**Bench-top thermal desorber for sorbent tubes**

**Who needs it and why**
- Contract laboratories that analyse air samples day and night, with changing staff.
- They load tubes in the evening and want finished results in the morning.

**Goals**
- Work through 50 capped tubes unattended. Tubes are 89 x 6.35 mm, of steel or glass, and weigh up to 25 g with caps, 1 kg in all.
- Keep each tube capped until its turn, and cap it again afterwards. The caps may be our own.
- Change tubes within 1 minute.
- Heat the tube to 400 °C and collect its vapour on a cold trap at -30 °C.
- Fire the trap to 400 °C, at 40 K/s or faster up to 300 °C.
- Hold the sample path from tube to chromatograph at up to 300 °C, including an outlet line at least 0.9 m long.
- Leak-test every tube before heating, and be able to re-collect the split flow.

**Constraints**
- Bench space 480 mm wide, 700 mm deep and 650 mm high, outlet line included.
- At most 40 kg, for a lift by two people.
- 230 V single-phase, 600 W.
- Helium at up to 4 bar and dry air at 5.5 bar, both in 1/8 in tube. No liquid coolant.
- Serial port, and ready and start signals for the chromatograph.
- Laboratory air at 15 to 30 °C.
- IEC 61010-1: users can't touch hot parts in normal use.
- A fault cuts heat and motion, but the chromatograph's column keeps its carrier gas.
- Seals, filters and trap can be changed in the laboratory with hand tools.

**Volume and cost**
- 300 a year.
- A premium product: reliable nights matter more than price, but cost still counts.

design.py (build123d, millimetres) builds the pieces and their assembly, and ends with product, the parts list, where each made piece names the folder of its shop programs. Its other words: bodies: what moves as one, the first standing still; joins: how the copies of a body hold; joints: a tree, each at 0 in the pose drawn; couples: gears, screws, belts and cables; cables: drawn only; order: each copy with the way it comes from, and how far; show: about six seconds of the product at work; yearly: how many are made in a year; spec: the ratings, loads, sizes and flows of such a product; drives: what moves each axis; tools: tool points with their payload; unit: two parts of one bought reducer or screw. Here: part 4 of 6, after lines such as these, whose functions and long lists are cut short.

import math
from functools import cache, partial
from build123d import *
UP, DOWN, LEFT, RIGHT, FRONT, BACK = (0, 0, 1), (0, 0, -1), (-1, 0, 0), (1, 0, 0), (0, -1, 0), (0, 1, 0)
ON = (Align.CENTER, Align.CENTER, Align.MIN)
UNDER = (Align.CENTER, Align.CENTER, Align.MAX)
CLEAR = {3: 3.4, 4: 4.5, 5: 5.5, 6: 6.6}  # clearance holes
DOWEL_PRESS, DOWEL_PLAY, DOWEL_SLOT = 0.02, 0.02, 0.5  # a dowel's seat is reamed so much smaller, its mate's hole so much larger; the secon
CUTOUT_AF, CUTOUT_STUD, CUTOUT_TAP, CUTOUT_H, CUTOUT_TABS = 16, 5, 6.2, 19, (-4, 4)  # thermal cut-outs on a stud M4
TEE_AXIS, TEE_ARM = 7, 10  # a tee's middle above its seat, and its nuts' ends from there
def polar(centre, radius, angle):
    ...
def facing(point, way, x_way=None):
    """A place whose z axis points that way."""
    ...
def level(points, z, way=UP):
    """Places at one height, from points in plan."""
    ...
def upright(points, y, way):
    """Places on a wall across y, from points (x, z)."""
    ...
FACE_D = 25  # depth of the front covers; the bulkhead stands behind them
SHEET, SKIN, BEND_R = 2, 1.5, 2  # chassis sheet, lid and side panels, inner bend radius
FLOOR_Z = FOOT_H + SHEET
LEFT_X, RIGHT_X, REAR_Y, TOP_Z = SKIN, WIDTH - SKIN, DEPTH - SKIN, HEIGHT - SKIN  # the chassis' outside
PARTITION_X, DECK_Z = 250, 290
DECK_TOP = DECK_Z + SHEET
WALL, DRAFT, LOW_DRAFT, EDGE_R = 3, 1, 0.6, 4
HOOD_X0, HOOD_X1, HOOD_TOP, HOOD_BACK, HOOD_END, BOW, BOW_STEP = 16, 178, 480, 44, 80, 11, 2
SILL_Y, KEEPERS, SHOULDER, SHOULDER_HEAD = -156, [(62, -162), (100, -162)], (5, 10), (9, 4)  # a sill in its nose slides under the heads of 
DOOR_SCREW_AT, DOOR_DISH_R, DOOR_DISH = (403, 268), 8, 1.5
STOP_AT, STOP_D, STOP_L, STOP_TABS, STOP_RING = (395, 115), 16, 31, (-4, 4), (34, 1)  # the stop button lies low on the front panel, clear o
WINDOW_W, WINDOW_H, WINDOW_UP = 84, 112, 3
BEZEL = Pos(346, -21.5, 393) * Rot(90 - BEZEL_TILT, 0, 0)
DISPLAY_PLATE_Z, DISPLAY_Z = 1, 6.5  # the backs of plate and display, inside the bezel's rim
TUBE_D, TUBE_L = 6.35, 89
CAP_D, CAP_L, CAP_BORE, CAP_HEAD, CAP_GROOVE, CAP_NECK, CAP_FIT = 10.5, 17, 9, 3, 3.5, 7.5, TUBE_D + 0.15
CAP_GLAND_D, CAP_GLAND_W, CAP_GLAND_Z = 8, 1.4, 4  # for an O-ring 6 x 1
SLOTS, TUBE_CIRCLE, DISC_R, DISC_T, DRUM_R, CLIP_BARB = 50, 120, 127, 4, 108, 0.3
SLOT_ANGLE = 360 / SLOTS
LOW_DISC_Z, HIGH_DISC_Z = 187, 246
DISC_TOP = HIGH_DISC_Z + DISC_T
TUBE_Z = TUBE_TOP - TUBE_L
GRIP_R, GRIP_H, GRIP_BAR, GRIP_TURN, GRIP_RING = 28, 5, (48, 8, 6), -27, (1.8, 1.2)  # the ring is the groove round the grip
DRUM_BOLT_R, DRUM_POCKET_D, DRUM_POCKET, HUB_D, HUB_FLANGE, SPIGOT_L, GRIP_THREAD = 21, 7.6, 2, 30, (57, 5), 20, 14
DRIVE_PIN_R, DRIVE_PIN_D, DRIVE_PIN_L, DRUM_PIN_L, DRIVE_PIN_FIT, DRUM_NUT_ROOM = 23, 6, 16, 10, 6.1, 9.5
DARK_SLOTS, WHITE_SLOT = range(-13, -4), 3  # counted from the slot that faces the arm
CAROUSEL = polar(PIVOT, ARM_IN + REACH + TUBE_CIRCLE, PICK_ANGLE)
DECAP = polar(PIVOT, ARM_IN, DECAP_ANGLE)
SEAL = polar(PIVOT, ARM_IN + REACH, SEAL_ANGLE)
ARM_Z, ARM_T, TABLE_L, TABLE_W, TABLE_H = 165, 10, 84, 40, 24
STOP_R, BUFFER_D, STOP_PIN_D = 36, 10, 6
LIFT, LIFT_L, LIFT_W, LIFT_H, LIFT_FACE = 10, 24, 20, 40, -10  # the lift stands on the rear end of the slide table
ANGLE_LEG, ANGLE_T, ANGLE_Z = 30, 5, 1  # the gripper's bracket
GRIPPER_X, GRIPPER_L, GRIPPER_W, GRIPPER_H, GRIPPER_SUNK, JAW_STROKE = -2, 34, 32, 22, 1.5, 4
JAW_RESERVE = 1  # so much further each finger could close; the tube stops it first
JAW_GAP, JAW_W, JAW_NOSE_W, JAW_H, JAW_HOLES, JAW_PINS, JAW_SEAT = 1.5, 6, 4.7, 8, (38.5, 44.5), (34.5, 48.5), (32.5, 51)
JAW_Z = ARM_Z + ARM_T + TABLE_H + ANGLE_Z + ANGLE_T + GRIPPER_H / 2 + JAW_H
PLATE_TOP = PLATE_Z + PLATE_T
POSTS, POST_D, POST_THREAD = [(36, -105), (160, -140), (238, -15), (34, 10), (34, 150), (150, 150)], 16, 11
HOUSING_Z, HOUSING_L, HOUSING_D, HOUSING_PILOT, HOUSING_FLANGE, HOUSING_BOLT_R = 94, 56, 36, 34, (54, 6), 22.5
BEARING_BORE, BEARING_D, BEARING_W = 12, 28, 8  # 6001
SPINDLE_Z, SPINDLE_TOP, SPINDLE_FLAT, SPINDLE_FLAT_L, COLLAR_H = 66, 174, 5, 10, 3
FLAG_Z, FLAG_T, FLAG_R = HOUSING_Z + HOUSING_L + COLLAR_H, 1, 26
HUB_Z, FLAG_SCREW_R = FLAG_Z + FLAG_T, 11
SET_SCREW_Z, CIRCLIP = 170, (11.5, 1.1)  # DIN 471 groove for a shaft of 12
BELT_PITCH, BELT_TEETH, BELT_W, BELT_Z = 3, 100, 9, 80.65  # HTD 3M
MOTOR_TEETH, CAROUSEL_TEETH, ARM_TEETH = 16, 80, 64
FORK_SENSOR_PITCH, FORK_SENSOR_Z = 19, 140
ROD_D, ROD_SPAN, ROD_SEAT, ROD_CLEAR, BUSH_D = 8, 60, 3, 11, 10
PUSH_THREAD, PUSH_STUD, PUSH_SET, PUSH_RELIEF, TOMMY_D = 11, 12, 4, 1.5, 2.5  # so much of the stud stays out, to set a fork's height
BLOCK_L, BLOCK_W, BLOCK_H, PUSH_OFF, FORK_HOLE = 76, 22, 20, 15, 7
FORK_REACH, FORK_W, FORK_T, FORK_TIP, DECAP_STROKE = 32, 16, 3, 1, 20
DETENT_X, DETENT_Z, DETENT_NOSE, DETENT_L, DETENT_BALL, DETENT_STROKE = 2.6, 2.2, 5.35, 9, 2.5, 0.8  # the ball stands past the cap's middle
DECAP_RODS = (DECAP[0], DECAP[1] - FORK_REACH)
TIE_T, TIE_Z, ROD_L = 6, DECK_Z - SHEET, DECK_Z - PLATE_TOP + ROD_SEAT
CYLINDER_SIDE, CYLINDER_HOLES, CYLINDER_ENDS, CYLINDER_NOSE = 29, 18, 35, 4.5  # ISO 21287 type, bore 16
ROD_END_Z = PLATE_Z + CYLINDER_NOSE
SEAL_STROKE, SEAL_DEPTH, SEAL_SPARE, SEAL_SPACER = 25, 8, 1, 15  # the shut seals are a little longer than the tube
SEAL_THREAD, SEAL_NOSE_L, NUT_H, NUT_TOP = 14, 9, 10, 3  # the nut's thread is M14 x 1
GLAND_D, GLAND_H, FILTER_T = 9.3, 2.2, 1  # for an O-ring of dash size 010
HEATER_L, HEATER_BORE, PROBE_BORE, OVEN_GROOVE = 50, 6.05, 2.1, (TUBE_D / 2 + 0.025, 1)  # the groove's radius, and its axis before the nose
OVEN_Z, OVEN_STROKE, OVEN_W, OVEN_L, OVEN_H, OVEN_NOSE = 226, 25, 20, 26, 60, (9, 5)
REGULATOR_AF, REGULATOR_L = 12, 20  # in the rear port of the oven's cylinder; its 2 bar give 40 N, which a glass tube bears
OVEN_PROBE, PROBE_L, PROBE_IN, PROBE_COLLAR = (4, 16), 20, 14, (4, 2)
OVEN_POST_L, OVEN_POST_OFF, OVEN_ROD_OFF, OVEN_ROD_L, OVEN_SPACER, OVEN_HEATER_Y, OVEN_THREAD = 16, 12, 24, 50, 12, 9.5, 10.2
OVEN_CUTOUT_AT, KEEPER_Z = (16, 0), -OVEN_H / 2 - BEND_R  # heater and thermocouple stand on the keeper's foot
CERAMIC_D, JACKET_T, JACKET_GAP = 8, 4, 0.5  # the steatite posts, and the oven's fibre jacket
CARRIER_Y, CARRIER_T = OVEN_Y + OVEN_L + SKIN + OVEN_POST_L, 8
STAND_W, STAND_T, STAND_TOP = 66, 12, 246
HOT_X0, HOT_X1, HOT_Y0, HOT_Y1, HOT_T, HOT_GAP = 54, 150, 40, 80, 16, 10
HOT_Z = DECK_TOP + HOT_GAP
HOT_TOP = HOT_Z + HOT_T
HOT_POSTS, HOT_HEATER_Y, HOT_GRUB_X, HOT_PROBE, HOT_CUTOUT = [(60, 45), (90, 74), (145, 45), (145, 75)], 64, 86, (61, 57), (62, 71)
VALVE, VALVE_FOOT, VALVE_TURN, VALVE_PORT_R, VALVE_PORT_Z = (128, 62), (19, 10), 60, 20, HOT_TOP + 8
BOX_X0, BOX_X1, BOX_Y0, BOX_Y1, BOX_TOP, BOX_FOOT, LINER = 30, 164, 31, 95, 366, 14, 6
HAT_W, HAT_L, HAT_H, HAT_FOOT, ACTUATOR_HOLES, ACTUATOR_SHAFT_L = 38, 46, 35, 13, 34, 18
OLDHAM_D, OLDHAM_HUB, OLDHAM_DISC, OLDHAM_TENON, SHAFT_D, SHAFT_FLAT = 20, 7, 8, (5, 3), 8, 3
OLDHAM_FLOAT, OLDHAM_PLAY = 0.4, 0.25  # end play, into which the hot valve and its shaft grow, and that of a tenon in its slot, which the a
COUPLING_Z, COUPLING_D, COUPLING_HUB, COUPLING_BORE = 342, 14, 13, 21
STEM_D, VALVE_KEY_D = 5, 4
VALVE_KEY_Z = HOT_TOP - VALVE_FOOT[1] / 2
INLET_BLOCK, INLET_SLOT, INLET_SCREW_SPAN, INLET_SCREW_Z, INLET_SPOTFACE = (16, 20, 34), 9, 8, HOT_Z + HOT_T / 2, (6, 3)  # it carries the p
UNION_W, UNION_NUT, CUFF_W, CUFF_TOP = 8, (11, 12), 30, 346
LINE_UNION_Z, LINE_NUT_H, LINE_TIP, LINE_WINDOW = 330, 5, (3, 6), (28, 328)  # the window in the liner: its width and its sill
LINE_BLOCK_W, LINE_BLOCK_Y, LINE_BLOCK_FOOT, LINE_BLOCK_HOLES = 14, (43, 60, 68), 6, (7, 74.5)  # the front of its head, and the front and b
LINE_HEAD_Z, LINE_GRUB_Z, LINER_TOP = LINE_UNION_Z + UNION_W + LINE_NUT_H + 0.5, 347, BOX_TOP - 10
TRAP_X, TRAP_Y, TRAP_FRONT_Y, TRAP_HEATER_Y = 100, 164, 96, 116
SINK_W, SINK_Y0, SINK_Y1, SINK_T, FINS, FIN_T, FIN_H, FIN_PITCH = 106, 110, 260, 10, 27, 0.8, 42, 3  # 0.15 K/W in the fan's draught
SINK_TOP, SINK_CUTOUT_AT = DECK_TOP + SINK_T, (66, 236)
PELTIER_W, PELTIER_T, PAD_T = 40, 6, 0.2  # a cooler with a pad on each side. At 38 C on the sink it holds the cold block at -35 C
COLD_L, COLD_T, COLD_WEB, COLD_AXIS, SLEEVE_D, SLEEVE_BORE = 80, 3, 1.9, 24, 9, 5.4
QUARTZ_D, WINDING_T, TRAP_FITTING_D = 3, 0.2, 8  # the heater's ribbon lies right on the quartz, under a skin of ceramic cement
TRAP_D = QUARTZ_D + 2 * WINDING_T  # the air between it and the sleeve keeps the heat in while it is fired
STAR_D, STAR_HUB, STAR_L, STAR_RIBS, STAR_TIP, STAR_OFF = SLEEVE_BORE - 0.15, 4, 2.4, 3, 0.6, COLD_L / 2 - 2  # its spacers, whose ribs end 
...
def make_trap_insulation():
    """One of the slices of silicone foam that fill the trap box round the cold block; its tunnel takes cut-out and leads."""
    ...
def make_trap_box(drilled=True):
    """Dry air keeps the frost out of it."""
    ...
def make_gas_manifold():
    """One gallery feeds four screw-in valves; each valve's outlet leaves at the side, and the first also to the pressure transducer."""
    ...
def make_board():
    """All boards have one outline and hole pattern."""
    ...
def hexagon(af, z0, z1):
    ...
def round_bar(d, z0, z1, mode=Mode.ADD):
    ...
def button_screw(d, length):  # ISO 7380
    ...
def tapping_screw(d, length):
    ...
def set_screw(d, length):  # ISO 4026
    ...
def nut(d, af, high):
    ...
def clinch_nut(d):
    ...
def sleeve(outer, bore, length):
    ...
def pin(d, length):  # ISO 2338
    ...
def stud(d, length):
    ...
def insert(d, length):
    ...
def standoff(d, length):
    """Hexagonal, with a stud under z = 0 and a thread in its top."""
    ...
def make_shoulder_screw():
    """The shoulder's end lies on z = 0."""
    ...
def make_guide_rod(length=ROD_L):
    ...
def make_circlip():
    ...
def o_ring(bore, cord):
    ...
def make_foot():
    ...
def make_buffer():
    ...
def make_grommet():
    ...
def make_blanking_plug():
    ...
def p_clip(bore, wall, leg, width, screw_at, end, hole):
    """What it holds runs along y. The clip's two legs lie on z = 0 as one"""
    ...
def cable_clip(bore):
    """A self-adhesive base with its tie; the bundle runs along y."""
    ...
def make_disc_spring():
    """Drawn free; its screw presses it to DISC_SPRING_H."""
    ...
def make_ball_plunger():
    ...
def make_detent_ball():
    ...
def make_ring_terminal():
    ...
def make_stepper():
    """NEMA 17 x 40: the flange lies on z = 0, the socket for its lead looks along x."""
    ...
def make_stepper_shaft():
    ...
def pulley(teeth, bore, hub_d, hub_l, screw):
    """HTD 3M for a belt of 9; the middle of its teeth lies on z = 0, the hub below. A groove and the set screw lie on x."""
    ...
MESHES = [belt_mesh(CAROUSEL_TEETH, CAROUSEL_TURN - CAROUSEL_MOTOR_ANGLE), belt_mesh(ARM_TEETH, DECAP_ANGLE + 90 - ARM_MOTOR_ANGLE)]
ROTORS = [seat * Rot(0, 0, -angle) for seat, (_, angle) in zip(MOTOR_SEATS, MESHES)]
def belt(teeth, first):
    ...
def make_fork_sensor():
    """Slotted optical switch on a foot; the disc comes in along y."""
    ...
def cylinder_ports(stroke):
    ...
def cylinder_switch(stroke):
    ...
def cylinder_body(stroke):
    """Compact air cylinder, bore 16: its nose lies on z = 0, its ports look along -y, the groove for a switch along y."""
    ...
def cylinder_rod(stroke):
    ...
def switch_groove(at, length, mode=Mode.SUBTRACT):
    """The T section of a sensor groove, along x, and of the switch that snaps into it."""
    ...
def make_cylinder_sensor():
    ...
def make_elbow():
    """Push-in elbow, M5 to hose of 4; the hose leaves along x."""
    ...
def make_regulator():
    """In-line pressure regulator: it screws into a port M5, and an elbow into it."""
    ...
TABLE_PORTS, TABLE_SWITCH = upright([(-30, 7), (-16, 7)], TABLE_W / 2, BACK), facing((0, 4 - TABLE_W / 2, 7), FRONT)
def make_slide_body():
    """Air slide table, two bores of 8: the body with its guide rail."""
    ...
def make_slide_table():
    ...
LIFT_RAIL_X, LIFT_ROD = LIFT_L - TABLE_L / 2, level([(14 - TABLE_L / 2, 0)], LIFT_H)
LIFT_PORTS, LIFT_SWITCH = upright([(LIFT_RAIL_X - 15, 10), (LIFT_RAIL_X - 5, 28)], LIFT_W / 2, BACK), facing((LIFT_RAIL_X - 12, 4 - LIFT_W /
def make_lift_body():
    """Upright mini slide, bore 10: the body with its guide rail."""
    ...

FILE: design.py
def make_lift_table():
    with BuildPart() as table:
        slab(LIFT_RAIL_X + 0.5, LIFT_FACE, -LIFT_W / 2, LIFT_W / 2, ANGLE_Z, LIFT_H)
        slab(LIFT_RAIL_X, LIFT_RAIL_X + 4.05, -3.05, 3.05, 0, LIFT_H, Mode.SUBTRACT)
        slab(9 - TABLE_L / 2, LIFT_FACE, -LIFT_W / 2, LIFT_W / 2, LIFT_H, LIFT_H + 5)
        with Locations(*LIFT_ROD):
            Cylinder(2, LIFT_H - 5, align=UNDER)
        holes(LIFT_FACE_HOLES, 3, 6)
        hole_and_slot(LIFT_FACE_PINS, 3, 3.2)
    return table.part


GRIPPER_PORTS, GRIPPER_SWITCH = upright([(x, GRIPPER_H / 2) for x in (6, 17)], GRIPPER_W / 2, BACK), facing((12, 4 - GRIPPER_W / 2, GRIPPER_H / 2), FRONT)


def make_gripper():
    """Parallel air gripper, bore 16; the fingers run in the slot across its front."""
    with BuildPart() as body:
        slab(0, GRIPPER_L, -GRIPPER_W / 2, GRIPPER_W / 2, 0, GRIPPER_H)
        for back, front, half in ((10, 6, 3.4), (6, 2, 6.05), (2, 0, JAW_H / 2 + 0.05)):
            slab(GRIPPER_L - back, GRIPPER_L - front, -GRIPPER_W, GRIPPER_W, GRIPPER_H / 2 - half, GRIPPER_H / 2 + half, Mode.SUBTRACT)
        switch_groove(GRIPPER_SWITCH, 20.5)
        holes(level(GRIPPER_HOLES, GRIPPER_H), CLEAR[3], GRIPPER_H)
        holes(level(GRIPPER_HOLES, GRIPPER_H), 6, GRIPPER_SUNK)
        holes(GRIPPER_PORTS, 5, 4.5)
        hole_and_slot(each(GRIPPER_PINS, [FLIP]), 3, 3.2)
    return body.part


def make_finger():
    """x runs out from the arm's pivot. Drawn on the tube, it has still JAW_RESERVE to go, so that the piston's force goes into the tube."""
    front, inner = GRIPPER_X + GRIPPER_L, JAW_RESERVE + 0.1
    outer = 2 * JAW_GAP + JAW_W - inner
    with BuildPart() as finger:
        slab(front - 5.95, front - 2.05, inner, outer, -6, 6)
        slab(front - 9.8, front - 6.05, -7, 3, 0.5, 3.3)  # its rack
        slab(front - 6.05, front - 5.95, inner, 3, 0.5, 3.3)
        slab(front - 2.05, JAW_SEAT[1], inner, outer, -JAW_H / 2, JAW_H / 2)
        holes(level([(x, JAW_GAP + JAW_W / 2) for x in JAW_HOLES], JAW_H / 2), 3, JAW_H)
        holes(FINGER_PINS, 2 - DOWEL_PRESS, JAW_H)
    return finger.part


def make_valve_stator():
    """Six-port valve, its last port shut by a blanking nut; z = 0 is the shoulder that sits on the heated plate."""
    with BuildPart() as valve:
        round_bar(VALVE_FOOT[0], -VALVE_FOOT[1], 0)
        round_bar(28, 0, 16)
        round_bar(16, 16, 22)
        ports = [facing((*polar((0, 0), VALVE_PORT_R, angle), VALVE_PORT_Z - HOT_TOP), (*polar((0, 0), 1, angle), 0), UP) for angle in range(0, 360, 60)]
        with Locations(*ports):
            Cylinder(3, 8, align=UNDER)
        holes(ports[:-1], 1.6, VALVE_PORT_R - 4)
        round_bar(5.1, 6, 22, Mode.SUBTRACT)
        holes(upright([(0, VALVE_KEY_Z - HOT_TOP)], VALVE_FOOT[0] / 2, BACK), VALVE_KEY_D + 0.03, VALVE_FOOT[0])
    return valve.part


def make_valve_rotor():
    with BuildPart() as rotor:
        round_bar(4.96, 6, 34)
        slab(2, 3, -3, 3, 24, 34, Mode.SUBTRACT)
    return rotor.part


ACTUATOR_PORTS, ACTUATOR_SWITCH = [facing((x, 25, 20), BACK, UP) for x in (-8, 8)], Pos(0, -12, 36)


def make_actuator():
    """Vane actuator, size 30; its flange lies on z = 0. Its own two stops are set to the valve's 60 degrees."""
    with BuildPart() as body:
        round_bar(50, 0, 40)
        slab(-14, 14, 0, 25, 8, 32)
        round_bar(16, -1.5, 0)
        round_bar(8.06, -1.5, 30, Mode.SUBTRACT)
        holes(level([(0, side * ACTUATOR_HOLES / 2) for side in (-1, 1)], 0, DOWN), 4, 8)
        holes(ACTUATOR_PORTS, 5, 4.5)
        switch_groove(ACTUATOR_SWITCH, 24)
    return body.part


def make_actuator_shaft():
    with BuildPart() as shaft:
        round_bar(SHAFT_D - 0.04, -ACTUATOR_SHAFT_L, 29.8)
        slab(SHAFT_FLAT, SHAFT_D, -SHAFT_D, SHAFT_D, -ACTUATOR_SHAFT_L, -5, Mode.SUBTRACT)
    return shaft.part


OLDHAM_SCREW = facing((OLDHAM_D / 2, 0, OLDHAM_HUB / 2), RIGHT)


def make_oldham_hub():
    with BuildPart() as hub:
        round_bar(OLDHAM_D, 0, OLDHAM_HUB)
        with BuildSketch(Plane.XY.offset(OLDHAM_HUB)):
            Circle(OLDHAM_D / 2)
            Rectangle(OLDHAM_D + 2, OLDHAM_TENON[0], rotation=45, mode=Mode.INTERSECT)
        extrude(amount=OLDHAM_TENON[1])
        round_bar(SHAFT_D, 0, OLDHAM_D, Mode.SUBTRACT)
        holes([OLDHAM_SCREW], 4, OLDHAM_D / 2)
    return hub.part


def make_oldham_disc():
    with BuildPart() as disc:
        round_bar(OLDHAM_D, 0, OLDHAM_DISC)
        with Locations(Rot(0, 0, 45), Pos(0, 0, OLDHAM_DISC) * Rot(0, 0, -45)):
            Box(OLDHAM_D + 2, OLDHAM_TENON[0] + OLDHAM_PLAY, 2 * OLDHAM_TENON[1] + 0.4, mode=Mode.SUBTRACT)
    return disc.part


def liner_window(mode):
    slab(SEAL[0] - LINE_WINDOW[0] / 2, SEAL[0] + LINE_WINDOW[0] / 2, BOX_Y0 + 1, BOX_Y0 + 1 + LINER, LINE_WINDOW[1], LINER_TOP - LINER, mode)


def make_liner():
    """Rigid insulation round the heated plate. Its back is notched for leads, inlet block and capillaries; through the window in its front a spanner reaches the line's union."""
    with BuildPart() as liner:
        slab(BOX_X0 + SKIN, BOX_X1 - SKIN, BOX_Y0 + 1, BOX_Y1 - 1, DECK_TOP, LINER_TOP)
        slab(BOX_X0 + SKIN + LINER, BOX_X1 - SKIN - LINER, BOX_Y0 + 1 + LINER, BOX_Y1 - 1 - LINER, DECK_TOP, LINER_TOP - LINER, Mode.SUBTRACT)
        holes(level([VALVE], LINER_TOP), COUPLING_D + 3, LINER)
        slab(SEAL[0] - LINE_BLOCK_W / 2 - 1, SEAL[0] + LINE_BLOCK_W / 2 + 1, LINE_BLOCK_Y[0] - 1, LINE_BLOCK_Y[2] + 1, LINER_TOP - LINER, LINER_TOP, Mode.SUBTRACT)
        for x0, x1, z in ((40, 54, VALVE_PORT_Z + 3), (TRAP_X - INLET_BLOCK[0] / 2 - 1, TRAP_X + INLET_BLOCK[0] / 2 + 1, CUFF_TOP - LINER - 1), (136, 156, VALVE_PORT_Z + 6)):
            slab(x0, x1, BOX_Y1 - LINER - 1, BOX_Y1, DECK_TOP, z, Mode.SUBTRACT)
        liner_window(Mode.SUBTRACT)
    return liner.part


def make_liner_plug():
    with BuildPart() as plug_:
        liner_window(Mode.ADD)
    return plug_.part

def make_inlet_cuff():
    """Keeps the trap's union hot from the liner to the trap box; lifted off, it bares the union's nut."""
    rear, half = TRAP_Y - TRAP_BOX[1] / 2 - 0.5, INLET_BLOCK[0] / 2 + 0.5
    with BuildPart() as cuff:
        slab(TRAP_X - CUFF_W / 2, TRAP_X + CUFF_W / 2, BOX_Y1 + 0.5, rear, DECK_TOP, CUFF_TOP)
        slab(TRAP_X - half, TRAP_X + half, BOX_Y1, rear, DECK_TOP, CUFF_TOP - LINER - 1, Mode.SUBTRACT)
        slab(TRAP_X - CUFF_W, TRAP_X + CUFF_W, SINK_Y0 - 0.5, rear, DECK_TOP, SINK_TOP + 0.5, Mode.SUBTRACT)
    return cuff.part


def make_oven_jacket():
    """Lies round the oven's sides, back and top, and is pushed onto its posts. A notch clears the cut-out."""
    half, back, top, notch = OVEN_W / 2 + JACKET_GAP, OVEN_L + SKIN + JACKET_GAP, OVEN_H / 2 + JACKET_GAP, CUTOUT_AF / 2 + 2
    with BuildPart() as jacket:
        slab(-half - JACKET_T, half + JACKET_T, OVEN_NOSE[1], back + JACKET_T, -OVEN_H / 2, top + JACKET_T)
        slab(-half, half, 0, back, -OVEN_H, top, Mode.SUBTRACT)
        slab(0, OVEN_W, 0, OVEN_L, OVEN_CUTOUT_AT[1] - notch, OVEN_CUTOUT_AT[1] + notch, Mode.SUBTRACT)
        holes(upright([(0, side * OVEN_POST_OFF) for side in (-1, 1)], back + JACKET_T, BACK), CERAMIC_D, JACKET_T)
    return jacket.part


def make_trap_bush():
    hole, bore = TRAP_BUSH
    with BuildPart() as bush:
        revolve(turned([(bore, -WALL), (hole, -WALL), (hole, 0), (hole + 4, 0), (hole + 4, 2), (bore, 2)]))
    return bush.part


def make_cutout():
    """Its stud screws into the piece that it watches, and so grows with it."""
    with BuildPart() as switch:
        round_bar(4, -CUTOUT_STUD, 0)
        hexagon(CUTOUT_AF, 0, 3)
        round_bar(CUTOUT_AF - 0.5, 3, 12)
        for x in CUTOUT_TABS:
            slab(x - 0.4, x + 0.4, -2.4, 2.4, 12, CUTOUT_H)
    return switch.part


def make_trap_cutout():
    with BuildPart() as switch:
        Box(6.5, 15, 3.5, align=ON)
    return switch.part


def make_thermocouple():
    with BuildPart() as probe:
        round_bar(2, 0, PROBE_L)
        round_bar(PROBE_COLLAR[0], PROBE_L - PROBE_IN - PROBE_COLLAR[1], PROBE_L - PROBE_IN)
    return probe.part


def make_peltier():
    with BuildPart() as cooler:
        Box(PELTIER_W, PELTIER_W, PELTIER_T - 2 * PAD_T, align=ON)
    return cooler.part


def make_thermal_pad():
    with BuildPart() as pad:
        Box(PELTIER_W, COLD_L, PAD_T, align=ON)
    return pad.part


TRAP_HEX = TRAP_BOX[1] / 2 + 2


def make_trap():
    """Quartz tube with its ribbon heater, which begins where the hot union ends, and its rear fitting; z runs back from the trap's middle.
    Two zirconia stars, cemented over the winding, centre it in the sleeve by their tips. Their ramps lead it in, and the leads pass between their ribs."""
    front = TRAP_FRONT_Y - TRAP_Y
    with BuildPart() as star:
        with BuildSketch():
            Circle(STAR_HUB / 2)
            with PolarLocations(STAR_HUB / 2, STAR_RIBS, start_angle=-90):
                Rectangle(STAR_HUB, STAR_TIP)
        extrude(amount=STAR_L / 2, both=True)
        revolve(turned([(0, -STAR_L / 2), (TRAP_D, -STAR_L / 2), (STAR_D, -STAR_TIP / 2), (STAR_D, STAR_TIP / 2), (TRAP_D, STAR_L / 2), (0, STAR_L / 2)]), mode=Mode.INTERSECT)
    with BuildPart() as trap:
        round_bar(QUARTZ_D, front, TRAP_HEX)
        round_bar(TRAP_D, TRAP_HEATER_Y - TRAP_Y, COLD_L / 2)
        with Locations((0, 0, -STAR_OFF), (0, 0, STAR_OFF)):
            add(star.part)
        round_bar(TRAP_FITTING_D, COLD_L / 2 + 2, TRAP_HEX)
        hexagon(11, TRAP_HEX, TRAP_HEX + 10)
        round_bar(2, front, TRAP_HEX + 10, Mode.SUBTRACT)
    return trap.part


def make_trap_union():
    """Straight union with its nut and ceramic washer; z runs back from the trap's front end, and a capillary comes in from the front. Its nut lies between the inlet block and the front bush."""
    nut_z, (nut_af, nut_l), end = HOT_Y1 + INLET_BLOCK[1] - TRAP_FRONT_Y, UNION_NUT, TRAP_BUSHES[0].position.Y - WALL - 0.4 - TRAP_FRONT_Y
    with BuildPart() as union:
        slab(-UNION_W / 2, UNION_W / 2, -UNION_W / 2, UNION_W / 2, -INLET_BLOCK[1], nut_z)
        hexagon(nut_af, nut_z, nut_z + nut_l)
        round_bar(nut_af, nut_z + nut_l, end)
        round_bar(QUARTZ_D, 0, end, Mode.SUBTRACT)
        round_bar(1.6, -INLET_BLOCK[1], 0, Mode.SUBTRACT)
    return union.part


def tee_arms(middle, ways):
    """The nuts of a tee, each for a capillary of 1/16 inch."""
    with BuildPart() as arm:
        round_bar(5, 0, TEE_ARM - 5)
        hexagon(6.35, TEE_ARM - 5, TEE_ARM)
    with Locations(*[facing(middle, way) for way in ways]):
        add(arm.part)
    with Locations(middle):
        Cylinder(1, 2, mode=Mode.SUBTRACT)
    holes([facing(middle, way) * Pos(0, 0, TEE_ARM) for way in ways], 1.6, TEE_ARM - 0.5)


LINE_UNION_TAP = facing((0, LINE_BLOCK_Y[1] - SEAL[1], UNION_W / 2), BACK)


def make_line_union():
    """Tee union with its nuts: the transfer line's tip comes in from above, a capillary from each side. A screw draws its back against the line block."""
    with BuildPart() as union:
        slab(-UNION_W / 2, UNION_W / 2, -UNION_W / 2, LINE_UNION_TAP.position.Y, 0, UNION_W)
        hexagon(UNION_W, UNION_W, UNION_W + LINE_NUT_H)
        tee_arms((0, 0, UNION_W / 2), (LEFT, RIGHT))
        holes([Pos(0, 0, UNION_W + LINE_NUT_H)], *LINE_TIP)
        round_bar(1.2, UNION_W / 2, UNION_W, Mode.SUBTRACT)
        holes([LINE_UNION_TAP], 3, 5)
    return union.part


@cache
def tee(*ways):
    """M5 to two capillaries; it is turned as needed and then locked."""
    with BuildPart() as fitting:
        round_bar(5, -4, 0)
        hexagon(8, 0, TEE_AXIS / 2)
        with Locations((0, 0, TEE_AXIS)):
            Box(TEE_AXIS, TEE_AXIS, TEE_AXIS)
        tee_arms((0, 0, TEE_AXIS), ways)
        round_bar(1.6, -4, TEE_AXIS, Mode.SUBTRACT)
    return fitting.part


def make_gas_fitting():
    """M5 to a capillary of 1/16 inch."""
    with BuildPart() as fitting:
        round_bar(5, -4, 0)
        hexagon(8, 0, 4)
        round_bar(5, 4, 6)
        hexagon(6.35, 6, 11)
        round_bar(1.6, -4, 11, Mode.SUBTRACT)
    return fitting.part


@cache
def bulkhead_union(inner):
    """For a tube of 1/8 inch outside, and one of that size inside; its shoulder lies on z = 0."""
    with BuildPart() as union:
        round_bar(8, -14, 0)
        hexagon(11, 0, 4)
        round_bar(6, 4, 8)
        hexagon(8, 8, 14)
        round_bar(3.2, 0, 14, Mode.SUBTRACT)
        round_bar(inner, -14, 0, Mode.SUBTRACT)
    return union.part


def make_purge_union():
    """A bulkhead union with an orifice between its two tubes."""
    with BuildPart() as union:
        add(bulkhead_union(3.2))
        add(sleeve(3.2, *PURGE_ORIFICE))
    return union.part


def make_purge_fitting():
    """Push-in fitting for a tube of 1/8 inch; its stud M5 takes a nut behind the trap box's wall."""
    with BuildPart() as fitting:
        round_bar(PURGE_THREAD, -PURGE_STUD, 0)
        hexagon(PURGE_FITTING_AF, 0, 4)
        round_bar(PURGE_FITTING_AF - 0.5, 4, PURGE_FITTING_L)
        round_bar(3.2, 2, PURGE_FITTING_L, Mode.SUBTRACT)
        round_bar(2, -PURGE_STUD, 2, Mode.SUBTRACT)
    return fitting.part


@cache
def screw_in(d, length):
    """A round unit on an M5 stud: gas valve or transducer."""
    with BuildPart() as unit:
        round_bar(5, -4, 0)
        round_bar(d, 0, length)
        chamfer(unit.edges().group_by(Axis.Z)[-1], 1.5)
        round_bar(2, -4, 3, Mode.SUBTRACT)
    return unit.part


def make_vent_filter():
    """Its shoulder lies on the panel, z = 0. The cap unscrews for a fresh charge; both ports are at the back."""
    with BuildPart() as case:
        round_bar(FILTER_D, -FILTER_L, 0)
        round_bar(FILTER_D + 6, 0, 12)
        chamfer(case.edges().group_by(Axis.Z)[-1], 1)
        holes(level([(side * FILTER_PORT, 0) for side in (-1, 1)], -FILTER_L, DOWN), 1.6, 6)
    return case.part


def make_gas_module():
    width, length, height = MODULE_SIZE
    with BuildPart() as module:
        Box(width, length, 22, align=ON)
        with Locations((0, 0, 22)):
            Box(width - 4, length - 2, height - 22, align=ON)
        holes(level([(0, side * 18) for side in (-1, 1)], 0, DOWN), 4, 8)
        holes(level([(0, side * MODULE_PORT) for side in (-1, 1)], height), 5, 5)
    return module.part


def make_differential():
    with BuildPart() as sensor:
        slab(-5, 5, -DIFFERENTIAL_EARS - 4, DIFFERENTIAL_EARS + 4, 0, 3)
        Box(*DIFFERENTIAL_SIZE, align=ON)
        holes(DIFFERENTIAL_HOLES, CLEAR[3])
        holes(DIFFERENTIAL_PORTS, 5, 5)
    return sensor.part


ISLAND_PORTS = (9, 19)


def station_x(k):
    return ISLAND_AT[0] + (k - (STATIONS - 1) / 2) * STATION_PITCH


def make_valve_island():
    """Eight 5/2 valves, which stay as they were last switched, on a base whose push-in ports look to the front; the air comes in at the back."""
    length, width, height = ISLAND_SIZE
    with BuildPart() as island:
        Box(length, width, 10, align=ON)
        Box(length - 24, width, 26, align=ON)
        with Locations((0, 0, 26)), GridLocations(STATION_PITCH, 0, STATIONS, 1):
            Box(10, width + 14, height - 26, align=ON)
        holes(upright([(station_x(k) - ISLAND_AT[0], z) for k in range(STATIONS) for z in ISLAND_PORTS], -width / 2, FRONT), 4, 8)
        holes(upright([(0, ISLAND_PORTS[1])], width / 2, BACK), 3.2, 8)
        holes(level([(side * (length / 2 - 6), 0) for side in (-1, 1)], 10), CLEAR[4])
    return island.part


DUMP_PORTS = [facing((side * DUMP_SIZE[0] / 2, 0, ISLAND_PORTS[1]), (side, 0, 0)) for side in (1, -1)]


def make_dump_valve():
    """Without current it shuts the supply and vents the island."""
    with BuildPart() as valve:
        slab(-DUMP_EARS - 5, DUMP_EARS + 5, -5, 5, 0, 3)
        Box(*DUMP_SIZE, align=ON)
        holes(DUMP_HOLES, CLEAR[4])
        holes(DUMP_PORTS, 3.2, 8)
    return valve.part


def supply(length, width, height, step, points, thread, depth):
    """Enclosed supply with its terminals at +x."""
    with BuildPart() as case:
        slab(-length / 2, length / 2 - step, -width / 2, width / 2, 0, height)
        slab(length / 2 - step, length / 2, -width / 2, width / 2, 0, 8)
        slab(length / 2 - step, length / 2 - 3, -width / 2 + 6, width / 2 - 6, 8, 20)
        with Locations((-step / 2, 0, height)), GridLocations(8, 0, int(length / 11), 1):
            Box(3, width - 16, 1, align=UNDER, mode=Mode.SUBTRACT)
        holes(level(points, 0, DOWN), thread, depth)
    return case.part


def make_fan():
    with BuildPart() as fan:
        with BuildSketch():
            RectangleRounded(80, 80, 4)
            Circle(38.2, mode=Mode.SUBTRACT)
            with Locations(*FAN_HOLES):
                Circle(2.15, mode=Mode.SUBTRACT)
        extrude(amount=25)
        round_bar(35, 0, 24)
        with Locations((0, 0, 1.5)), PolarLocations(28, 4, 45):
            Box(23, 3, 3)
        with Locations((0, 0, 14)), PolarLocations(26, 7):
            Box(20, 20, 1.2, rotation=(45, 0, 0))
    return fan.part


def panel_socket(span, flange, body, mouth):
    """A socket screwed to the outside of the rear panel, which is z = 0."""
    with BuildPart() as socket_:
        with BuildSketch():
            RectangleRounded(*flange, 2)
            SlotOverall(span + 8, 10)
        extrude(amount=3)
        with BuildSketch():
            RectangleRounded(*body[:2], 2)
        extrude(amount=-body[2])
        with BuildSketch(Plane.XY.offset(3)):
            for y, width, height in mouth:
                with Locations((0, y)):
                    RectangleRounded(width, height, 1.5)
        extrude(amount=-9, mode=Mode.SUBTRACT)
        holes(level([(side * span / 2, 0) for side in (-1, 1)], 3), CLEAR[3], 3)
    return socket_.part


def make_serial_socket():
    """D-sub of shell size E; its flange lies on the outside of the rear panel, which is z = 0."""
    with BuildPart() as socket_:
        with BuildSketch():
            RectangleRounded(*SERIAL_FLANGE[:2], 1)
            with GridLocations(SERIAL_PITCH, 0, 2, 1):
                Circle(1.55, mode=Mode.SUBTRACT)
        extrude(amount=SERIAL_FLANGE[2])
        for size, length in ((SERIAL_SHELL, -8), ((16.3, 7.9), 7)):
            with BuildSketch() as shell:
                Trapezoid(size[0] + 1, size[1], 80)
                fillet(shell.vertices(), 2.5)
            extrude(amount=length)
    return socket_.part


def make_jack_post():
    with BuildPart() as post:
        round_bar(JACK_D, -8, 0)
        hexagon(4.75, 0, 4.8)
        round_bar(JACK_D, 1, 4.8, Mode.SUBTRACT)
    return post.part


def make_stop_button():
    """Its shoulder lies on z = 0. It latches when it is pushed, and is turned to let go."""
    with BuildPart() as button:
        round_bar(STOP_D, -STOP_L, 0)
        round_bar(20, 0, 8)
        round_bar(29, 8, 20)
        for x in STOP_TABS:
            slab(x - 0.4, x + 0.4, -1.4, 1.4, -STOP_L - 5, -STOP_L)
    return button.part


def make_display():
    with BuildPart() as display:
        with Locations((0, WINDOW_UP, DISPLAY_Z)):
            Box(106, 136, 8.2, align=ON)
        seats = each(DISPLAY_SCREWS, [Pos(0, 0, -SHEET)])
        with Locations(*seats):
            Cylinder(3, DISPLAY_Z - DISPLAY_PLATE_Z - SHEET, align=UNDER)
        holes(seats, 3, 5)
    return display.part


# Places of the copies that come in numbers
def slot(k):
    return WHEEL * Rot(0, 0, k * SLOT_ANGLE) * Pos(TUBE_CIRCLE, 0, 0)


def grub(at, reach, length):
    """A set screw whose tip lies so far out along x."""
    return at * facing((reach + length, 0, 0), RIGHT)


LOADED = [slot(k) for k in (*DARK_SLOTS, WHITE_SLOT)]
CAP_SEATS = [Pos(0, 0, DISC_TOP), Pos(0, 0, TUBE_Z + CAP_BORE) * FLIP]
HELD_CAPS = [spot(DECAP, side * DECAP_STROKE) * seat for side, seat in zip((1, -1), CAP_SEATS)]
CAPS = each(LOADED, CAP_SEATS) + HELD_CAPS
DETENTS = each(FORKS, [DETENT])
DETENT_PRESSED = math.sqrt((CAP_D / 2 + DETENT_BALL / 2) ** 2 - DETENT_X**2) - DETENT_NOSE - DETENT_BALL / 2 + DETENT_STROKE  # so far a seated cap presses the ball in
DETENT_BALLS = each(DETENTS, [Pos(0, 0, -DETENT_PRESSED)])
BEARINGS = each(HOUSINGS, [Location(), Pos(0, 0, HOUSING_L - BEARING_W)])
MOTOR_PULLEYS = each(ROTORS, [Pos(0, 0, PLATE_TOP - BELT_Z)])
MOTOR_GRUBS = [grub(at * Pos(0, 0, -9.85), 2, 4) for at in MOTOR_PULLEYS]
PULLEY_GRUBS = [grub(at * Pos(0, 0, BELT_Z - 10.1), SPINDLE_FLAT, 10) for at in SPINDLES]
HUB_GRUBS = [grub(at * Pos(0, 0, SET_SCREW_Z), SPINDLE_FLAT, 10) for at in SPINDLES]
COUPLING_GRUBS = [grub(COUPLING * Pos(0, 0, 5), 2, 5), *[grub(hub * Pos(0, 0, OLDHAM_HUB / 2), SHAFT_FLAT, 5) for hub in OLDHAM_HUBS]]
SMALL_GRUBS = [spot((HOT_GRUB_X, HOT_HEATER_Y), HOT_Z + HOT_T / 2 - 3 - 6) * FLIP, spot(HOT_PROBE, HOT_Z + HOT_T / 2 + 1 + 6), grub(LINE_GRUB, LINE_SLEEVE / 2, 6)]
ARM_DOWELS = each(each([TABLE], TABLE_PINS) + each([HAND], LIFT_PINS), [Pos(0, 0, -4)]) + each(each([HAND], LIFT_FACE_PINS), [Pos(0, 0, ANGLE_T - 8)]) + each(each([GRIPPER], GRIPPER_PINS), [Pos(0, 0, -ANGLE_T)])
HAND_DOWELS = each([ARM], level([(x, side * (JAW_GAP + JAW_W / 2)) for side in (1, -1) for x in JAW_PINS], JAW_Z - JAW_H / 2 - 3))
BLOCKS = [LOWER_BLOCK, UPPER_BLOCK, SEAL_BLOCK]
BUSHES = each(BLOCKS, [Pos(side * ROD_SPAN / 2, 0, 0) for side in (-1, 1)])
CYLINDERS = [(at, DECAP_STROKE) for at in DECAP_CYLINDERS] + [(SEAL_CYLINDER, SEAL_STROKE), (OVEN_CYLINDER, OVEN_STROKE)]
ELBOWS = [at * port * Rot(0, 0, turn) for (at, stroke), turn in zip(CYLINDERS, (0, 180, 0, 0)) for port in cylinder_ports(stroke)]
OVEN_REGULATOR = ELBOWS[-1]
ELBOWS[-1] = OVEN_REGULATOR * Pos(0, 0, REGULATOR_L)
UPWARD = [Rot(0, 0, -90)]
ELBOWS += each(each([TABLE], TABLE_PORTS) + each([GRIPPER], GRIPPER_PORTS), UPWARD) + each([ACTUATOR], ACTUATOR_PORTS) + each(each([HAND], LIFT_PORTS), UPWARD)
SWITCHES = [at * cylinder_switch(stroke) for at, stroke in CYLINDERS] + [TABLE * TABLE_SWITCH, GRIPPER * GRIPPER_SWITCH, HAND * LIFT_SWITCH, ACTUATOR * ACTUATOR_SWITCH]
PISTON_ENDS = [at * Pos(0, 0, CYLINDER_NOSE + out) for at, out in zip(DECAP_CYLINDERS, (0, DECAP_STROKE))]
HEATERS = [OVEN * Pos(0, OVEN_HEATER_Y, KEEPER_Z), facing((HOT_X0 + 2, HOT_HEATER_Y, HOT_Z + HOT_T / 2), RIGHT)]
PROBES = each([OVEN * Pos(*OVEN_PROBE, -OVEN_H / 2), facing((HOT_X0, HOT_PROBE[1], HOT_Z + HOT_T / 2), RIGHT)], [Pos(0, 0, PROBE_IN - PROBE_L)])
OUTLETS, (LOW_PORT, HIGH_PORT) = each([MANIFOLD], MANIFOLD_OUTLETS), each([DIFFERENTIAL], DIFFERENTIAL_PORTS)
MODULE_INLETS, MODULE_OUTLETS = [level([(x, y + side * MODULE_PORT) for x, y in MODULES], DECK_TOP + MODULE_SIZE[2]) for side in (-1, 1)]
FITTINGS = [SEAL_FACES[0] * SEAL_INLET, *OUTLETS[1:3], MANIFOLD * MANIFOLD_ENDS[1], MODULE_INLETS[0], *MODULE_INLETS[2:], *MODULE_OUTLETS]
TEES = each(OUTLETS[::3], UPWARD) + each([LOW_PORT, MODULE_INLETS[1], HIGH_PORT], [Rot(0, 0, 180)])
GAS_VALVES = each([MANIFOLD], level([(0, y) for y in GAS_VALVE_Y], MANIFOLD_SIZE[2]))
(AIR_UNION, PURGE_UNION), REDUCERS = GAS_UNIONS[1:], GAS_UNIONS[:1] + VENT_PLACES  # the reducers are for carrier gas and the three vents
UNION_NUTS = each(GAS_UNIONS + VENT_PLACES, [Pos(0, 0, -SHEET) * FLIP])
GROMMET_PLACES = [facing((PARTITION_X, y, z), RIGHT) for y, z in GROMMETS] + level(DECK_PASSES, DECK_Z) + upright([(BEZEL.position.X, BEZEL.position.Z - 8)], FACE_D, BACK) + upright([GUARD_GROMMET], GUARD_Y, BACK)
DRUM_SCREWS, DRUM_NUTS = each([WHEEL], level(DRUM_BOLTS, DISC_TOP - DRUM_POCKET)), each([WHEEL], level(DRUM_BOLTS, LOW_DISC_Z, DOWN))
GRIP = spot(CAROUSEL, DISC_TOP, GRIP_TURN)
ALONG_X = Rot(0, 0, 90)
LOOM_TIES = [*[("Base", spot(at, FLOOR_Z)) for at in ((ARM_LOOM_X, 145), (ARM_LOOM_X, 85), (DECAP_LOOM_X, 95), (DECAP_LOOM_X, -45))],
             *[("Bulkhead", facing((LEFT_X + SHEET, ARM_LOOM_Y, z), RIGHT)) for z in (80, 160)], *[("Autosampler plate", spot((MOTOR_LOOM_X, y), PLATE_TOP)) for y in (64, 8)],
             ("Partition", facing((PARTITION_X, OVEN_LOOM_Y, 130), LEFT)), ("Partition", facing((PARTITION_X, 105, OVEN_LOOM_Z), LEFT) * ALONG_X)]
LEAD_TIES = [("Base", spot((180, SENSOR_LOOM_Y), FLOOR_Z) * ALONG_X), ("Autosampler plate", spot((222, FORK_LEADS[1]), PLATE_TOP) * ALONG_X), ("Autosampler plate", spot((FORK_LEADS[0], -55), PLATE_TOP))]
HOME = Location()

if __name__ == "__main__":
    side_panel, clip_disc, cap, tube, post, jaw, finger, fork = make_side_panel(), make_clip_disc(), make_cap(), make_sorbent_tube(), make_post(), make_jaw(), make_finger(), make_fork()
    housing, spindle, block, seal_nut, clamp, board = make_bearing_housing(), make_spindle(), make_slide_block(), make_seal_nut(), make_cold_clamp(), make_board()
    stepper, stepper_shaft, motor_pulley, circlip, sensor, rod, oven_rod = make_stepper(), make_stepper_shaft(), pulley(MOTOR_TEETH, 5, 12, 7, 3), make_circlip(), make_fork_sensor(), make_guide_rod(), make_guide_rod(OVEN_ROD_L)
    foot, buffer, grommet, trap_bush, elbow, switch, fitting, keeper = make_foot(), make_buffer(), make_grommet(), make_trap_bush(), make_elbow(), make_cylinder_sensor(), make_gas_fitting(), make_shoulder_screw()
    fan, module, peltier, pad, foam, cutout, probe = make_fan(), make_gas_module(), make_peltier(), make_thermal_pad(), make_trap_insulation(), make_cutout(), make_thermocouple()
    disc_spring, plunger, ball, oldham_hub, vent_filter, jack_post = make_disc_spring(), make_ball_plunger(), make_detent_ball(), make_oldham_hub(), make_vent_filter(), make_jack_post()
    assembly = Compound(children=[
        HOME * make_base(),  # Base-1
        HOME * make_bulkhead(),  # Bulkhead-1
        HOME * make_rear_panel(),  # Rear panel-1
        HOME * make_partition(),  # Partition-1

        HOME * make_deck(),  # Deck-1
        HOME * make_bay_guard(),  # Bay guard-1
        HOME * make_air_duct(),  # Air duct-1
        HOME * make_lid(),  # Lid-1
        *[facing((x, 0, 0), RIGHT) * side_panel for x in (0, RIGHT_X)],  # Side panel
        HOME * make_hood(),  # Hood-1
        HOME * make_line_cover(),  # Line cover-1
        HOME * make_arm_housing(),  # Arm housing-1
        HOME * make_apron(),  # Apron-1
        HOME * make_front_panel(),  # Front panel-1
        HOME * make_door(),  # Access panel-1
        BEZEL * make_bezel(),  # Bezel-1
        BEZEL * make_display_plate(),  # Display plate-1
        BEZEL * make_display(),  # Touch display-1
        HOME * make_transfer_line(),  # Transfer line-1
        spot(SEAL, HOOD_TOP) * make_line_collar(),  # Line collar-1
        LINE_CLIP * p_clip(LINE_CLIP_BORE, LINE_CLIP_T, LINE_CLIP_T, LINE_CLIP_W, LINE_CLIP_SCREW, LINE_CLIP_SCREW + 8, CLEAR[6]),  # Line clip-1
        TRAP_HATCH * make_blanking_plug(),  # Blanking plug-1
        *[at * foot for at in FEET],  # Foot
        *[at * clinch_nut(4) for at in CLINCHED["Foot nut"][2]],  # Foot nut
        *[at * clinch_nut(4) for at in CLINCHED["Base nut"][2]],  # Base nut
        *[at * clinch_nut(4) for at in CLINCHED["Bulkhead nut"][2]],  # Bulkhead nut
        *[at * clinch_nut(5) for at in CLINCHED["Guard nut"][2]],  # Guard nut
        *[at * clinch_nut(4) for at in CLINCHED["Rear panel nut"][2]],  # Rear panel nut
        *[at * clinch_nut(6) for at in CLINCHED["Line clip nut"][2]],  # Line clip nut
        *[at * clinch_nut(4) for at in CLINCHED["Partition nut"][2]],  # Partition nut
        *[at * clinch_nut(4) for at in CLINCHED["Deck nut"][2]],  # Deck nut
        *[at * clinch_nut(3) for at in CLINCHED["Small deck nut"][2]],  # Small deck nut
        *[at * clinch_nut(3) for at in CLINCHED["Valve box nut"][2]],  # Valve box nut
        *[at * clinch_nut(4) for at in CLINCHED["Display plate nut"][2]],  # Display plate nut
        *[at * pin(4, 16) for at in upright(HOOD_PINS, FACE_D + 8, FRONT)],  # Hood pin
        *[at * pin(4, 16) for at in upright(HOUSING_PINS, FACE_D + 8, FRONT)],  # Arm housing pin
        *[at * sleeve(10, 0, 3) for at in upright(HOOD_MAGNETS, FACE_D, FRONT)],  # Hood magnet
        facing((DOOR_SCREW_AT[0], WALL, DOOR_SCREW_AT[1]), FRONT) * insert(4, 6),  # Panel insert-1
        STOP_BUTTON * make_stop_button(),  # Stop button-1
        STOP_BUTTON * Pos(0, 0, -STOP_RING[1]) * sleeve(STOP_RING[0], STOP_D + 0.5, STOP_RING[1]),  # Stop ring-1
        STOP_NUT * nut(STOP_D, 19, 4),  # Stop nut-1
        *[at * grommet for at in GROMMET_PLACES],  # Grommet
        LOOM_CLIP * p_clip(LOOM_D, P_CLIP_BAND + P_CLIP_RUBBER, 2 * P_CLIP_BAND, 12, P_CLIP_SCREW, 20, 5.3),  # Hose clip-1
        *[at * cable_clip(LOOM_D) for _, at in LOOM_TIES],  # Loom tie
        *[at * cable_clip(LEAD_TIE) for _, at in LEAD_TIES],  # Lead tie

        HOME * make_plate(),  # Autosampler plate-1
        *[at * post for at in level(POSTS, FLOOR_Z)],  # Post
        *[at * standoff(4, APRON_POST_L) for at in level(APRON_POSTS + KEEPERS, PLATE_TOP)],  # Apron standoff
        *[at * keeper for at in KEEPER_SCREWS],  # Sill screw
        *[at * housing for at in HOUSINGS],  # Bearing housing
        *[at * sleeve(BEARING_D, 17.7, BEARING_W) for at in BEARINGS],  # Bearing outer ring
        *[at * sleeve(17.1, BEARING_BORE, BEARING_W) for at in BEARINGS],  # Bearing inner ring
        *[at * spindle for at in SPINDLES],  # Spindle
        *[at * Pos(0, 0, HOUSING_Z) * circlip for at in SPINDLES],  # Circlip
        *[at * stepper for at in MOTORS],  # Stepper motor
        *[at * stepper_shaft for at in ROTORS],  # Stepper shaft
        *[at * motor_pulley for at in MOTOR_PULLEYS],  # Motor pulley
        SPINDLES[0] * Pos(0, 0, BELT_Z) * pulley(CAROUSEL_TEETH, BEARING_BORE, 33, 7.5, 5),  # Carousel pulley-1
        SPINDLES[1] * Pos(0, 0, BELT_Z) * pulley(ARM_TEETH, BEARING_BORE, 33, 7.5, 5),  # Arm pulley-1
        BELTS[0] * belt(CAROUSEL_TEETH, MESHES[0][0]),  # Carousel belt-1
        BELTS[1] * belt(ARM_TEETH, MESHES[1][0]),  # Arm belt-1
        SPINDLES[0] * Pos(0, 0, FLAG_Z) * make_slot_disc(),  # Slot disc-1
        SPINDLES[1] * Pos(0, 0, FLAG_Z) * make_home_flag(),  # Home flag-1
        *[at * sensor for at in FORK_SENSORS],  # Optical home switch
        *[at * standoff(3, FORK_SENSOR_Z - PLATE_TOP) for at in SENSOR_POSTS],  # Sensor standoff
        *[at * buffer for at in BUFFERS],  # Rubber buffer

        WHEEL * Pos(0, 0, HUB_Z) * make_carousel_hub(),  # Carousel hub-1
        *[at * pin(DRIVE_PIN_D, DRIVE_PIN_L) for at in each([WHEEL], level(DRIVE_PINS, LOW_DISC_Z - HUB_FLANGE[1]))],  # Drive pin
        *[at * pin(DRIVE_PIN_D, DRUM_PIN_L) for at in each([WHEEL], level(DRIVE_PINS, DISC_TOP - 0.5 - DRUM_PIN_L))],  # Drum pin
        *[WHEEL * Pos(0, 0, z) * clip_disc for z in (LOW_DISC_Z, HIGH_DISC_Z)],  # Clip disc
        WHEEL * Pos(0, 0, LOW_DISC_Z + DISC_T) * make_drum(),  # Drum-1
        GRIP * make_grip(),  # Centre grip-1
        GRIP * Pos(0, 0, -5) * FLIP * insert(6, 8),  # Grip insert-1
        GRIP * Pos(0, 0, 3) * stud(6, 55),  # Grip stud-1
        *[at * tube for at in each([*LOADED, spot(DECAP, 0)], [Pos(0, 0, TUBE_Z)])],  # Sorbent tube
        *[at * cap for at in each(LOADED[:-1], CAP_SEATS)],  # Dark cap
        *[at * cap for at in each(LOADED[-1:], CAP_SEATS) + HELD_CAPS],  # White cap
        *[at * Pos(0, 0, CAP_GLAND_Z) * o_ring(6, 1) for at in CAPS],  # Cap ring

        TABLE * make_arm(),  # Arm-1
        TABLE * Pos(-STOP_R, 0, -70) * pin(STOP_PIN_D, 70),  # Arm stop pin-1
        TABLE * make_slide_body(),  # Reach cylinder-1
        TABLE * make_slide_table(),  # Reach table-1
        HAND * make_lift_body(),  # Lift cylinder-1
        HAND * make_lift_table(),  # Lift table-1
        ANGLE * make_gripper_bracket(),  # Gripper bracket-1
        GRIPPER * make_gripper(),  # Gripper-1
        *[at * finger for at in FINGERS],  # Gripper finger
        *[at * jaw for at in JAWS],  # Jaw
        *[at * pin(3, 8) for at in ARM_DOWELS],  # Arm dowel
        *[at * pin(2, 6) for at in HAND_DOWELS],  # Hand dowel

        *[at * rod for at in level(RODS, PLATE_TOP - ROD_SEAT)],  # Guide rod
        spot(DECAP_RODS, TIE_Z) * make_tie_bar(),  # Tie bar-1
        *[at * block for at in BLOCKS],  # Slide block
        *[at * sleeve(BUSH_D, ROD_D + 0.06, BLOCK_H) for at in BUSHES],  # Bush
        *[at * fork for at in FORKS],  # Decapper fork
        *[at * plunger for at in DETENTS],  # Ball plunger
        *[at * ball for at in DETENT_BALLS],  # Detent ball
        *[at * cylinder_body(DECAP_STROKE) for at in DECAP_CYLINDERS],  # Decapper cylinder
        *[at * Pos(0, 0, -CYLINDER_NOSE) * cylinder_rod(DECAP_STROKE) for at in PISTON_ENDS],  # Decapper piston rod
        PISTON_ENDS[0] * Pos(0, 0, PUSH_SET) * make_lower_push_rod(),  # Lower push rod-1
        PISTON_ENDS[1] * Pos(0, 0, PUSH_SET) * make_upper_push_rod(),  # Upper push rod-1
        *[at * cylinder_body(SEAL_STROKE) for at in (SEAL_CYLINDER, OVEN_CYLINDER)],  # Cylinder
        *[at * cylinder_rod(SEAL_STROKE) for at in (SEAL_CYLINDER, OVEN_CYLINDER)],  # Piston rod
        OVEN_REGULATOR * make_regulator(),  # Oven regulator-1
        *[at * elbow for at in ELBOWS],  # Elbow
        *[at * switch for at in SWITCHES],  # Cylinder sensor

        spot(SEAL, ROD_END_Z) * standoff(4, SEAL_SPACER),  # Seal standoff-1
        SEAL_BLOCK * Pos(0, 0, BLOCK_H + 7) * stud(4, 35),  # Seal stud-1
        SEAL_FACES[0] * make_mobile_seal(),  # Mobile seal-1
        SEAL_FACES[1] * make_fixed_seal(),  # Fixed seal-1
        *[at * seal_nut for at in SEAL_FACES],  # Seal nut
        *[at * Pos(0, 0, -GLAND_H / 2) * o_ring(6, 1.8) for at in SEAL_FACES],  # O-ring
        *[at * Pos(0, 0, NUT_TOP - SEAL_DEPTH - FILTER_T) * sleeve(TUBE_D + 0.17, 0, FILTER_T) for at in SEAL_FACES],  # Filter disc
        STAND * make_oven_stand(),  # Oven stand-1
        *[STAND * at * sleeve(BUSH_D, ROD_D + 0.06, STAND_T) for at in OVEN_RODS],  # Oven bush
        OVEN_CYLINDER * Pos(0, 0, CYLINDER_NOSE) * standoff(4, OVEN_SPACER),  # Oven standoff-1
        CARRIER * make_oven_carrier(),  # Oven carrier-1
        *[CARRIER * at * FLIP * oven_rod for at in OVEN_RODS],  # Oven rod
        *[CARRIER * at * Pos(0, 0, CARRIER_T) * sleeve(CERAMIC_D, 4.3, OVEN_POST_L) for at in OVEN_POSTS],  # Oven post
        OVEN * make_oven_block(),  # Oven block-1
        OVEN * make_oven_keeper(),  # Oven keeper-1
        OVEN * make_oven_jacket(),  # Oven jacket-1
        OVEN * OVEN_CUTOUT * cutout,  # Oven cut-out-1
        *[at * disc_spring for at in OVEN_SPRINGS + CLAMP_SPRINGS],  # Disc spring
        HEATERS[0] * sleeve(6, 0, HEATER_L),  # Oven heater-1
        HEATERS[1] * sleeve(6, 0, HEATER_L),  # Valve heater-1
        *[at * probe for at in PROBES],  # Thermocouple

        Pos(0, 0, HOT_Z) * make_valve_plate(),  # Valve plate-1
        *[at * sleeve(CERAMIC_D, 4.3, HOT_GAP) for at in level(HOT_POSTS, DECK_TOP)],  # Valve plate post
        *[at * disc_spring for at in HOT_SPRINGS],  # Valve plate spring
        spot(VALVE, HOT_TOP) * make_valve_stator(),  # Rotary valve-1
        COUPLING * Pos(0, 0, HOT_TOP - COUPLING_Z) * make_valve_rotor(),  # Valve rotor-1
        COUPLING * make_coupling(),  # Valve coupling-1
        facing((VALVE[0], HOT_Y0, VALVE_KEY_Z), BACK) * pin(VALVE_KEY_D, HOT_Y1 - HOT_Y0),  # Valve key pin-1
        *[at * oldham_hub for at in OLDHAM_HUBS],  # Oldham hub
        OLDHAM * Pos(0, 0, OLDHAM_HUB) * make_oldham_disc(),  # Oldham disc-1
        HOME * make_inlet_block(),  # Inlet block-1
        HOME * make_inlet_cuff(),  # Inlet cuff-1
        HOME * make_liner_plug(),  # Liner plug-1
        SEAL_TEE * tee(LEFT, RIGHT),  # Seal tee-1
        HOME * make_line_block(),  # Line block-1
        LINE_UNION * make_line_union(),  # Line union-1
        HOME * make_liner(),  # Insulation liner-1
        HOME * make_valve_box(),  # Valve box-1
        HAT * make_actuator_bracket(),  # Actuator bracket-1
        ACTUATOR * make_actuator(),  # Rotary actuator-1
        COUPLING * Pos(0, 0, BOX_TOP + HAT_H - COUPLING_Z) * make_actuator_shaft(),  # Actuator shaft-1
        VALVE_CUTOUT * cutout,  # Thermal cut-out-1
        facing((TRAP_X, TRAP_FRONT_Y, TRAP_Z), BACK) * make_trap_union(),  # Trap union-1
        TRAP * make_heat_sink(),  # Heat sink-1
        SINK_CUTOUT * cutout,  # Sink cut-out-1
        *[TRAP * Pos(0, side * PELTIER_W / 2, PAD_T) * peltier for side in (-1, 1)],  # Peltier cooler
        *[TRAP * Pos(0, 0, z) * pad for z in (0, PELTIER_T - PAD_T)],  # Thermal pad
        TRAP * Pos(0, 0, PELTIER_T) * make_cold_block(),  # Cold block-1
        *[at * clamp for at in CLAMPS],  # Cold block clamp
        TRAP * make_trap_box(),  # Trap box-1
        TRAP * PURGE_PORT * make_purge_fitting(),  # Purge fitting-1
        TRAP * PURGE_NUT * nut(PURGE_THREAD, 8, 2.5),  # Purge nut-1
        *[at * trap_bush for at in TRAP_BUSHES],  # Trap bush
        *[at * foam for at in FOAM],  # Trap insulation
        TRAP_CUTOUT * make_trap_cutout(),  # Trap cut-out-1
        facing((TRAP_X, TRAP_Y, TRAP_Z), BACK) * make_trap(),  # Cold trap-1

        MANIFOLD * make_gas_manifold(),  # Gas manifold-1
        *[at * screw_in(19, 30) for at in GAS_VALVES],  # Gas solenoid valve
        MANIFOLD * MANIFOLD_GAUGE * screw_in(11, 24),  # Pressure transducer-1
        MANIFOLD * MANIFOLD_ENDS[0] * set_screw(5, 5),  # Gallery plug-1
        DIFFERENTIAL * make_differential(),  # Differential transducer-1
        *[at * module for at in level(MODULES[:-1], DECK_TOP)],  # Flow module
        spot(MODULES[-1], DECK_TOP) * module,  # Pressure module-1
        *[at * vent_filter for at in FILTERS],  # Vent filter
        *[at * nut(FILTER_D, 19, 4) for at in FILTER_NUTS],  # Filter nut
        *[at * fitting for at in FITTINGS],  # Gas fitting
        *[at * tee(UP, RIGHT) for at in TEES],  # Gas tee
        AIR_UNION * bulkhead_union(3.2),  # Bulkhead union-1
        PURGE_UNION * make_purge_union(),  # Purge union-1
        *[at * bulkhead_union(1.6) for at in REDUCERS],  # Reducing union
        *[at * nut(8, 13, 4) for at in UNION_NUTS],  # Union nut

        spot(ISLAND_AT, FLOOR_Z) * make_valve_island(),  # Air valve island-1
        DUMP * make_dump_valve(),  # Air dump valve-1
        SUPPLY_24 * supply(225, 124, 41, 17, SUPPLY_24_HOLES, 4, 4),  # Main supply-1
        SUPPLY_5 * supply(78, 51, 28, 14, SUPPLY_5_HOLES, 3, 3),  # Logic supply-1
        INLET * panel_socket(40, (31, 51.5), (27.4, 47.4, 24), [(-13.5, 23, 16), (14, 19, 13)]),  # Mains inlet-1
        SERIAL * make_serial_socket(),  # Serial socket-1
        *[at * jack_post for at in JACK_POSTS],  # Jack post
        *[at * nut(JACK_D, 4.75, 1.6) for at in JACK_NUTS],  # Jack nut
        TERMINAL * panel_socket(44, (38, 14), (35.8, 11.8, 14), [(0, 32, 8)]),  # Ready and start socket-1
        *[at * fan for at in FAN_PLACES],  # Fan
        spot(EARTH_AT, FLOOR_Z, 180) * make_ring_terminal(),  # Earth terminal-1
        spot(EARTH_AT, FLOOR_Z + EARTH_TAG_T) * sleeve(*EARTH_WASHER),  # Earth washer-1
        MOTION_BOARD * board,  # Motion board-1
        HEATER_BOARD * board,  # Heater board-1
        PROCESSOR_BOARD * board,  # Processor board-1
        *[at * board for at in (AIR_BOARD, GAS_BOARD)],  # Valve board
        *[at * sleeve(4.2, 3, BOARD_OFF) for at in BOARD_STANDOFFS],  # Board standoff

        *[at * button_screw(4, 12) for at in FOOT_SCREWS],  # Foot screw
        *[at * button_screw(4, 6) for at in BULKHEAD_SCREWS],  # Bulkhead screw
        *[at * button_screw(4, 6) for at in REAR_SCREWS],  # Rear panel screw
        *[at * button_screw(4, 6) for at in PARTITION_SCREWS],  # Partition screw
        *[at * button_screw(4, 6) for at in DECK_SCREWS],  # Deck screw
        *[at * button_screw(4, 6) for at in SIDE_SCREWS],  # Side panel screw
        *[at * button_screw(4, 6) for at in LID_SCREWS],  # Lid screw
        *[at * button_screw(4, 6) for at in EARTH_SCREW],  # Earth screw
        *[at * button_screw(4, 6) for at in DOOR_SCREW],  # Access panel screw
        *[at * tapping_screw(3.5, 13) for at in LINE_COVER_SCREWS],  # Line cover screw
        *[at * button_screw(4, 8) for at in ARM_HOUSING_SCREWS],  # Arm housing screw
        *[at * button_screw(4, 6) for at in GUARD_SCREWS],  # Guard screw
        *[at * button_screw(5, 8) for at in LOOM_SCREW],  # Hose clip screw
        *[at * button_screw(3, 6) for at in DUCT_SCREWS],  # Duct screw
        *[at * tapping_screw(3.5, 13) for at in FRONT_PANEL_SCREWS],  # Front panel screw
        *[at * button_screw(4, 12) for at in APRON_SCREWS],  # Apron screw
        *[at * tapping_screw(2.9, 9.5) for at in each([BEZEL], BEZEL_SCREWS)],  # Bezel screw
        *[at * button_screw(3, 6) for at in each([BEZEL], DISPLAY_SCREWS)],  # Display screw
        *[at * button_screw(4, 8) for at in each([BEZEL], WEDGE_SCREWS)],  # Wedge screw
        *[at * button_screw(5, 10) for at in POST_FOOT_SCREWS],  # Post foot screw
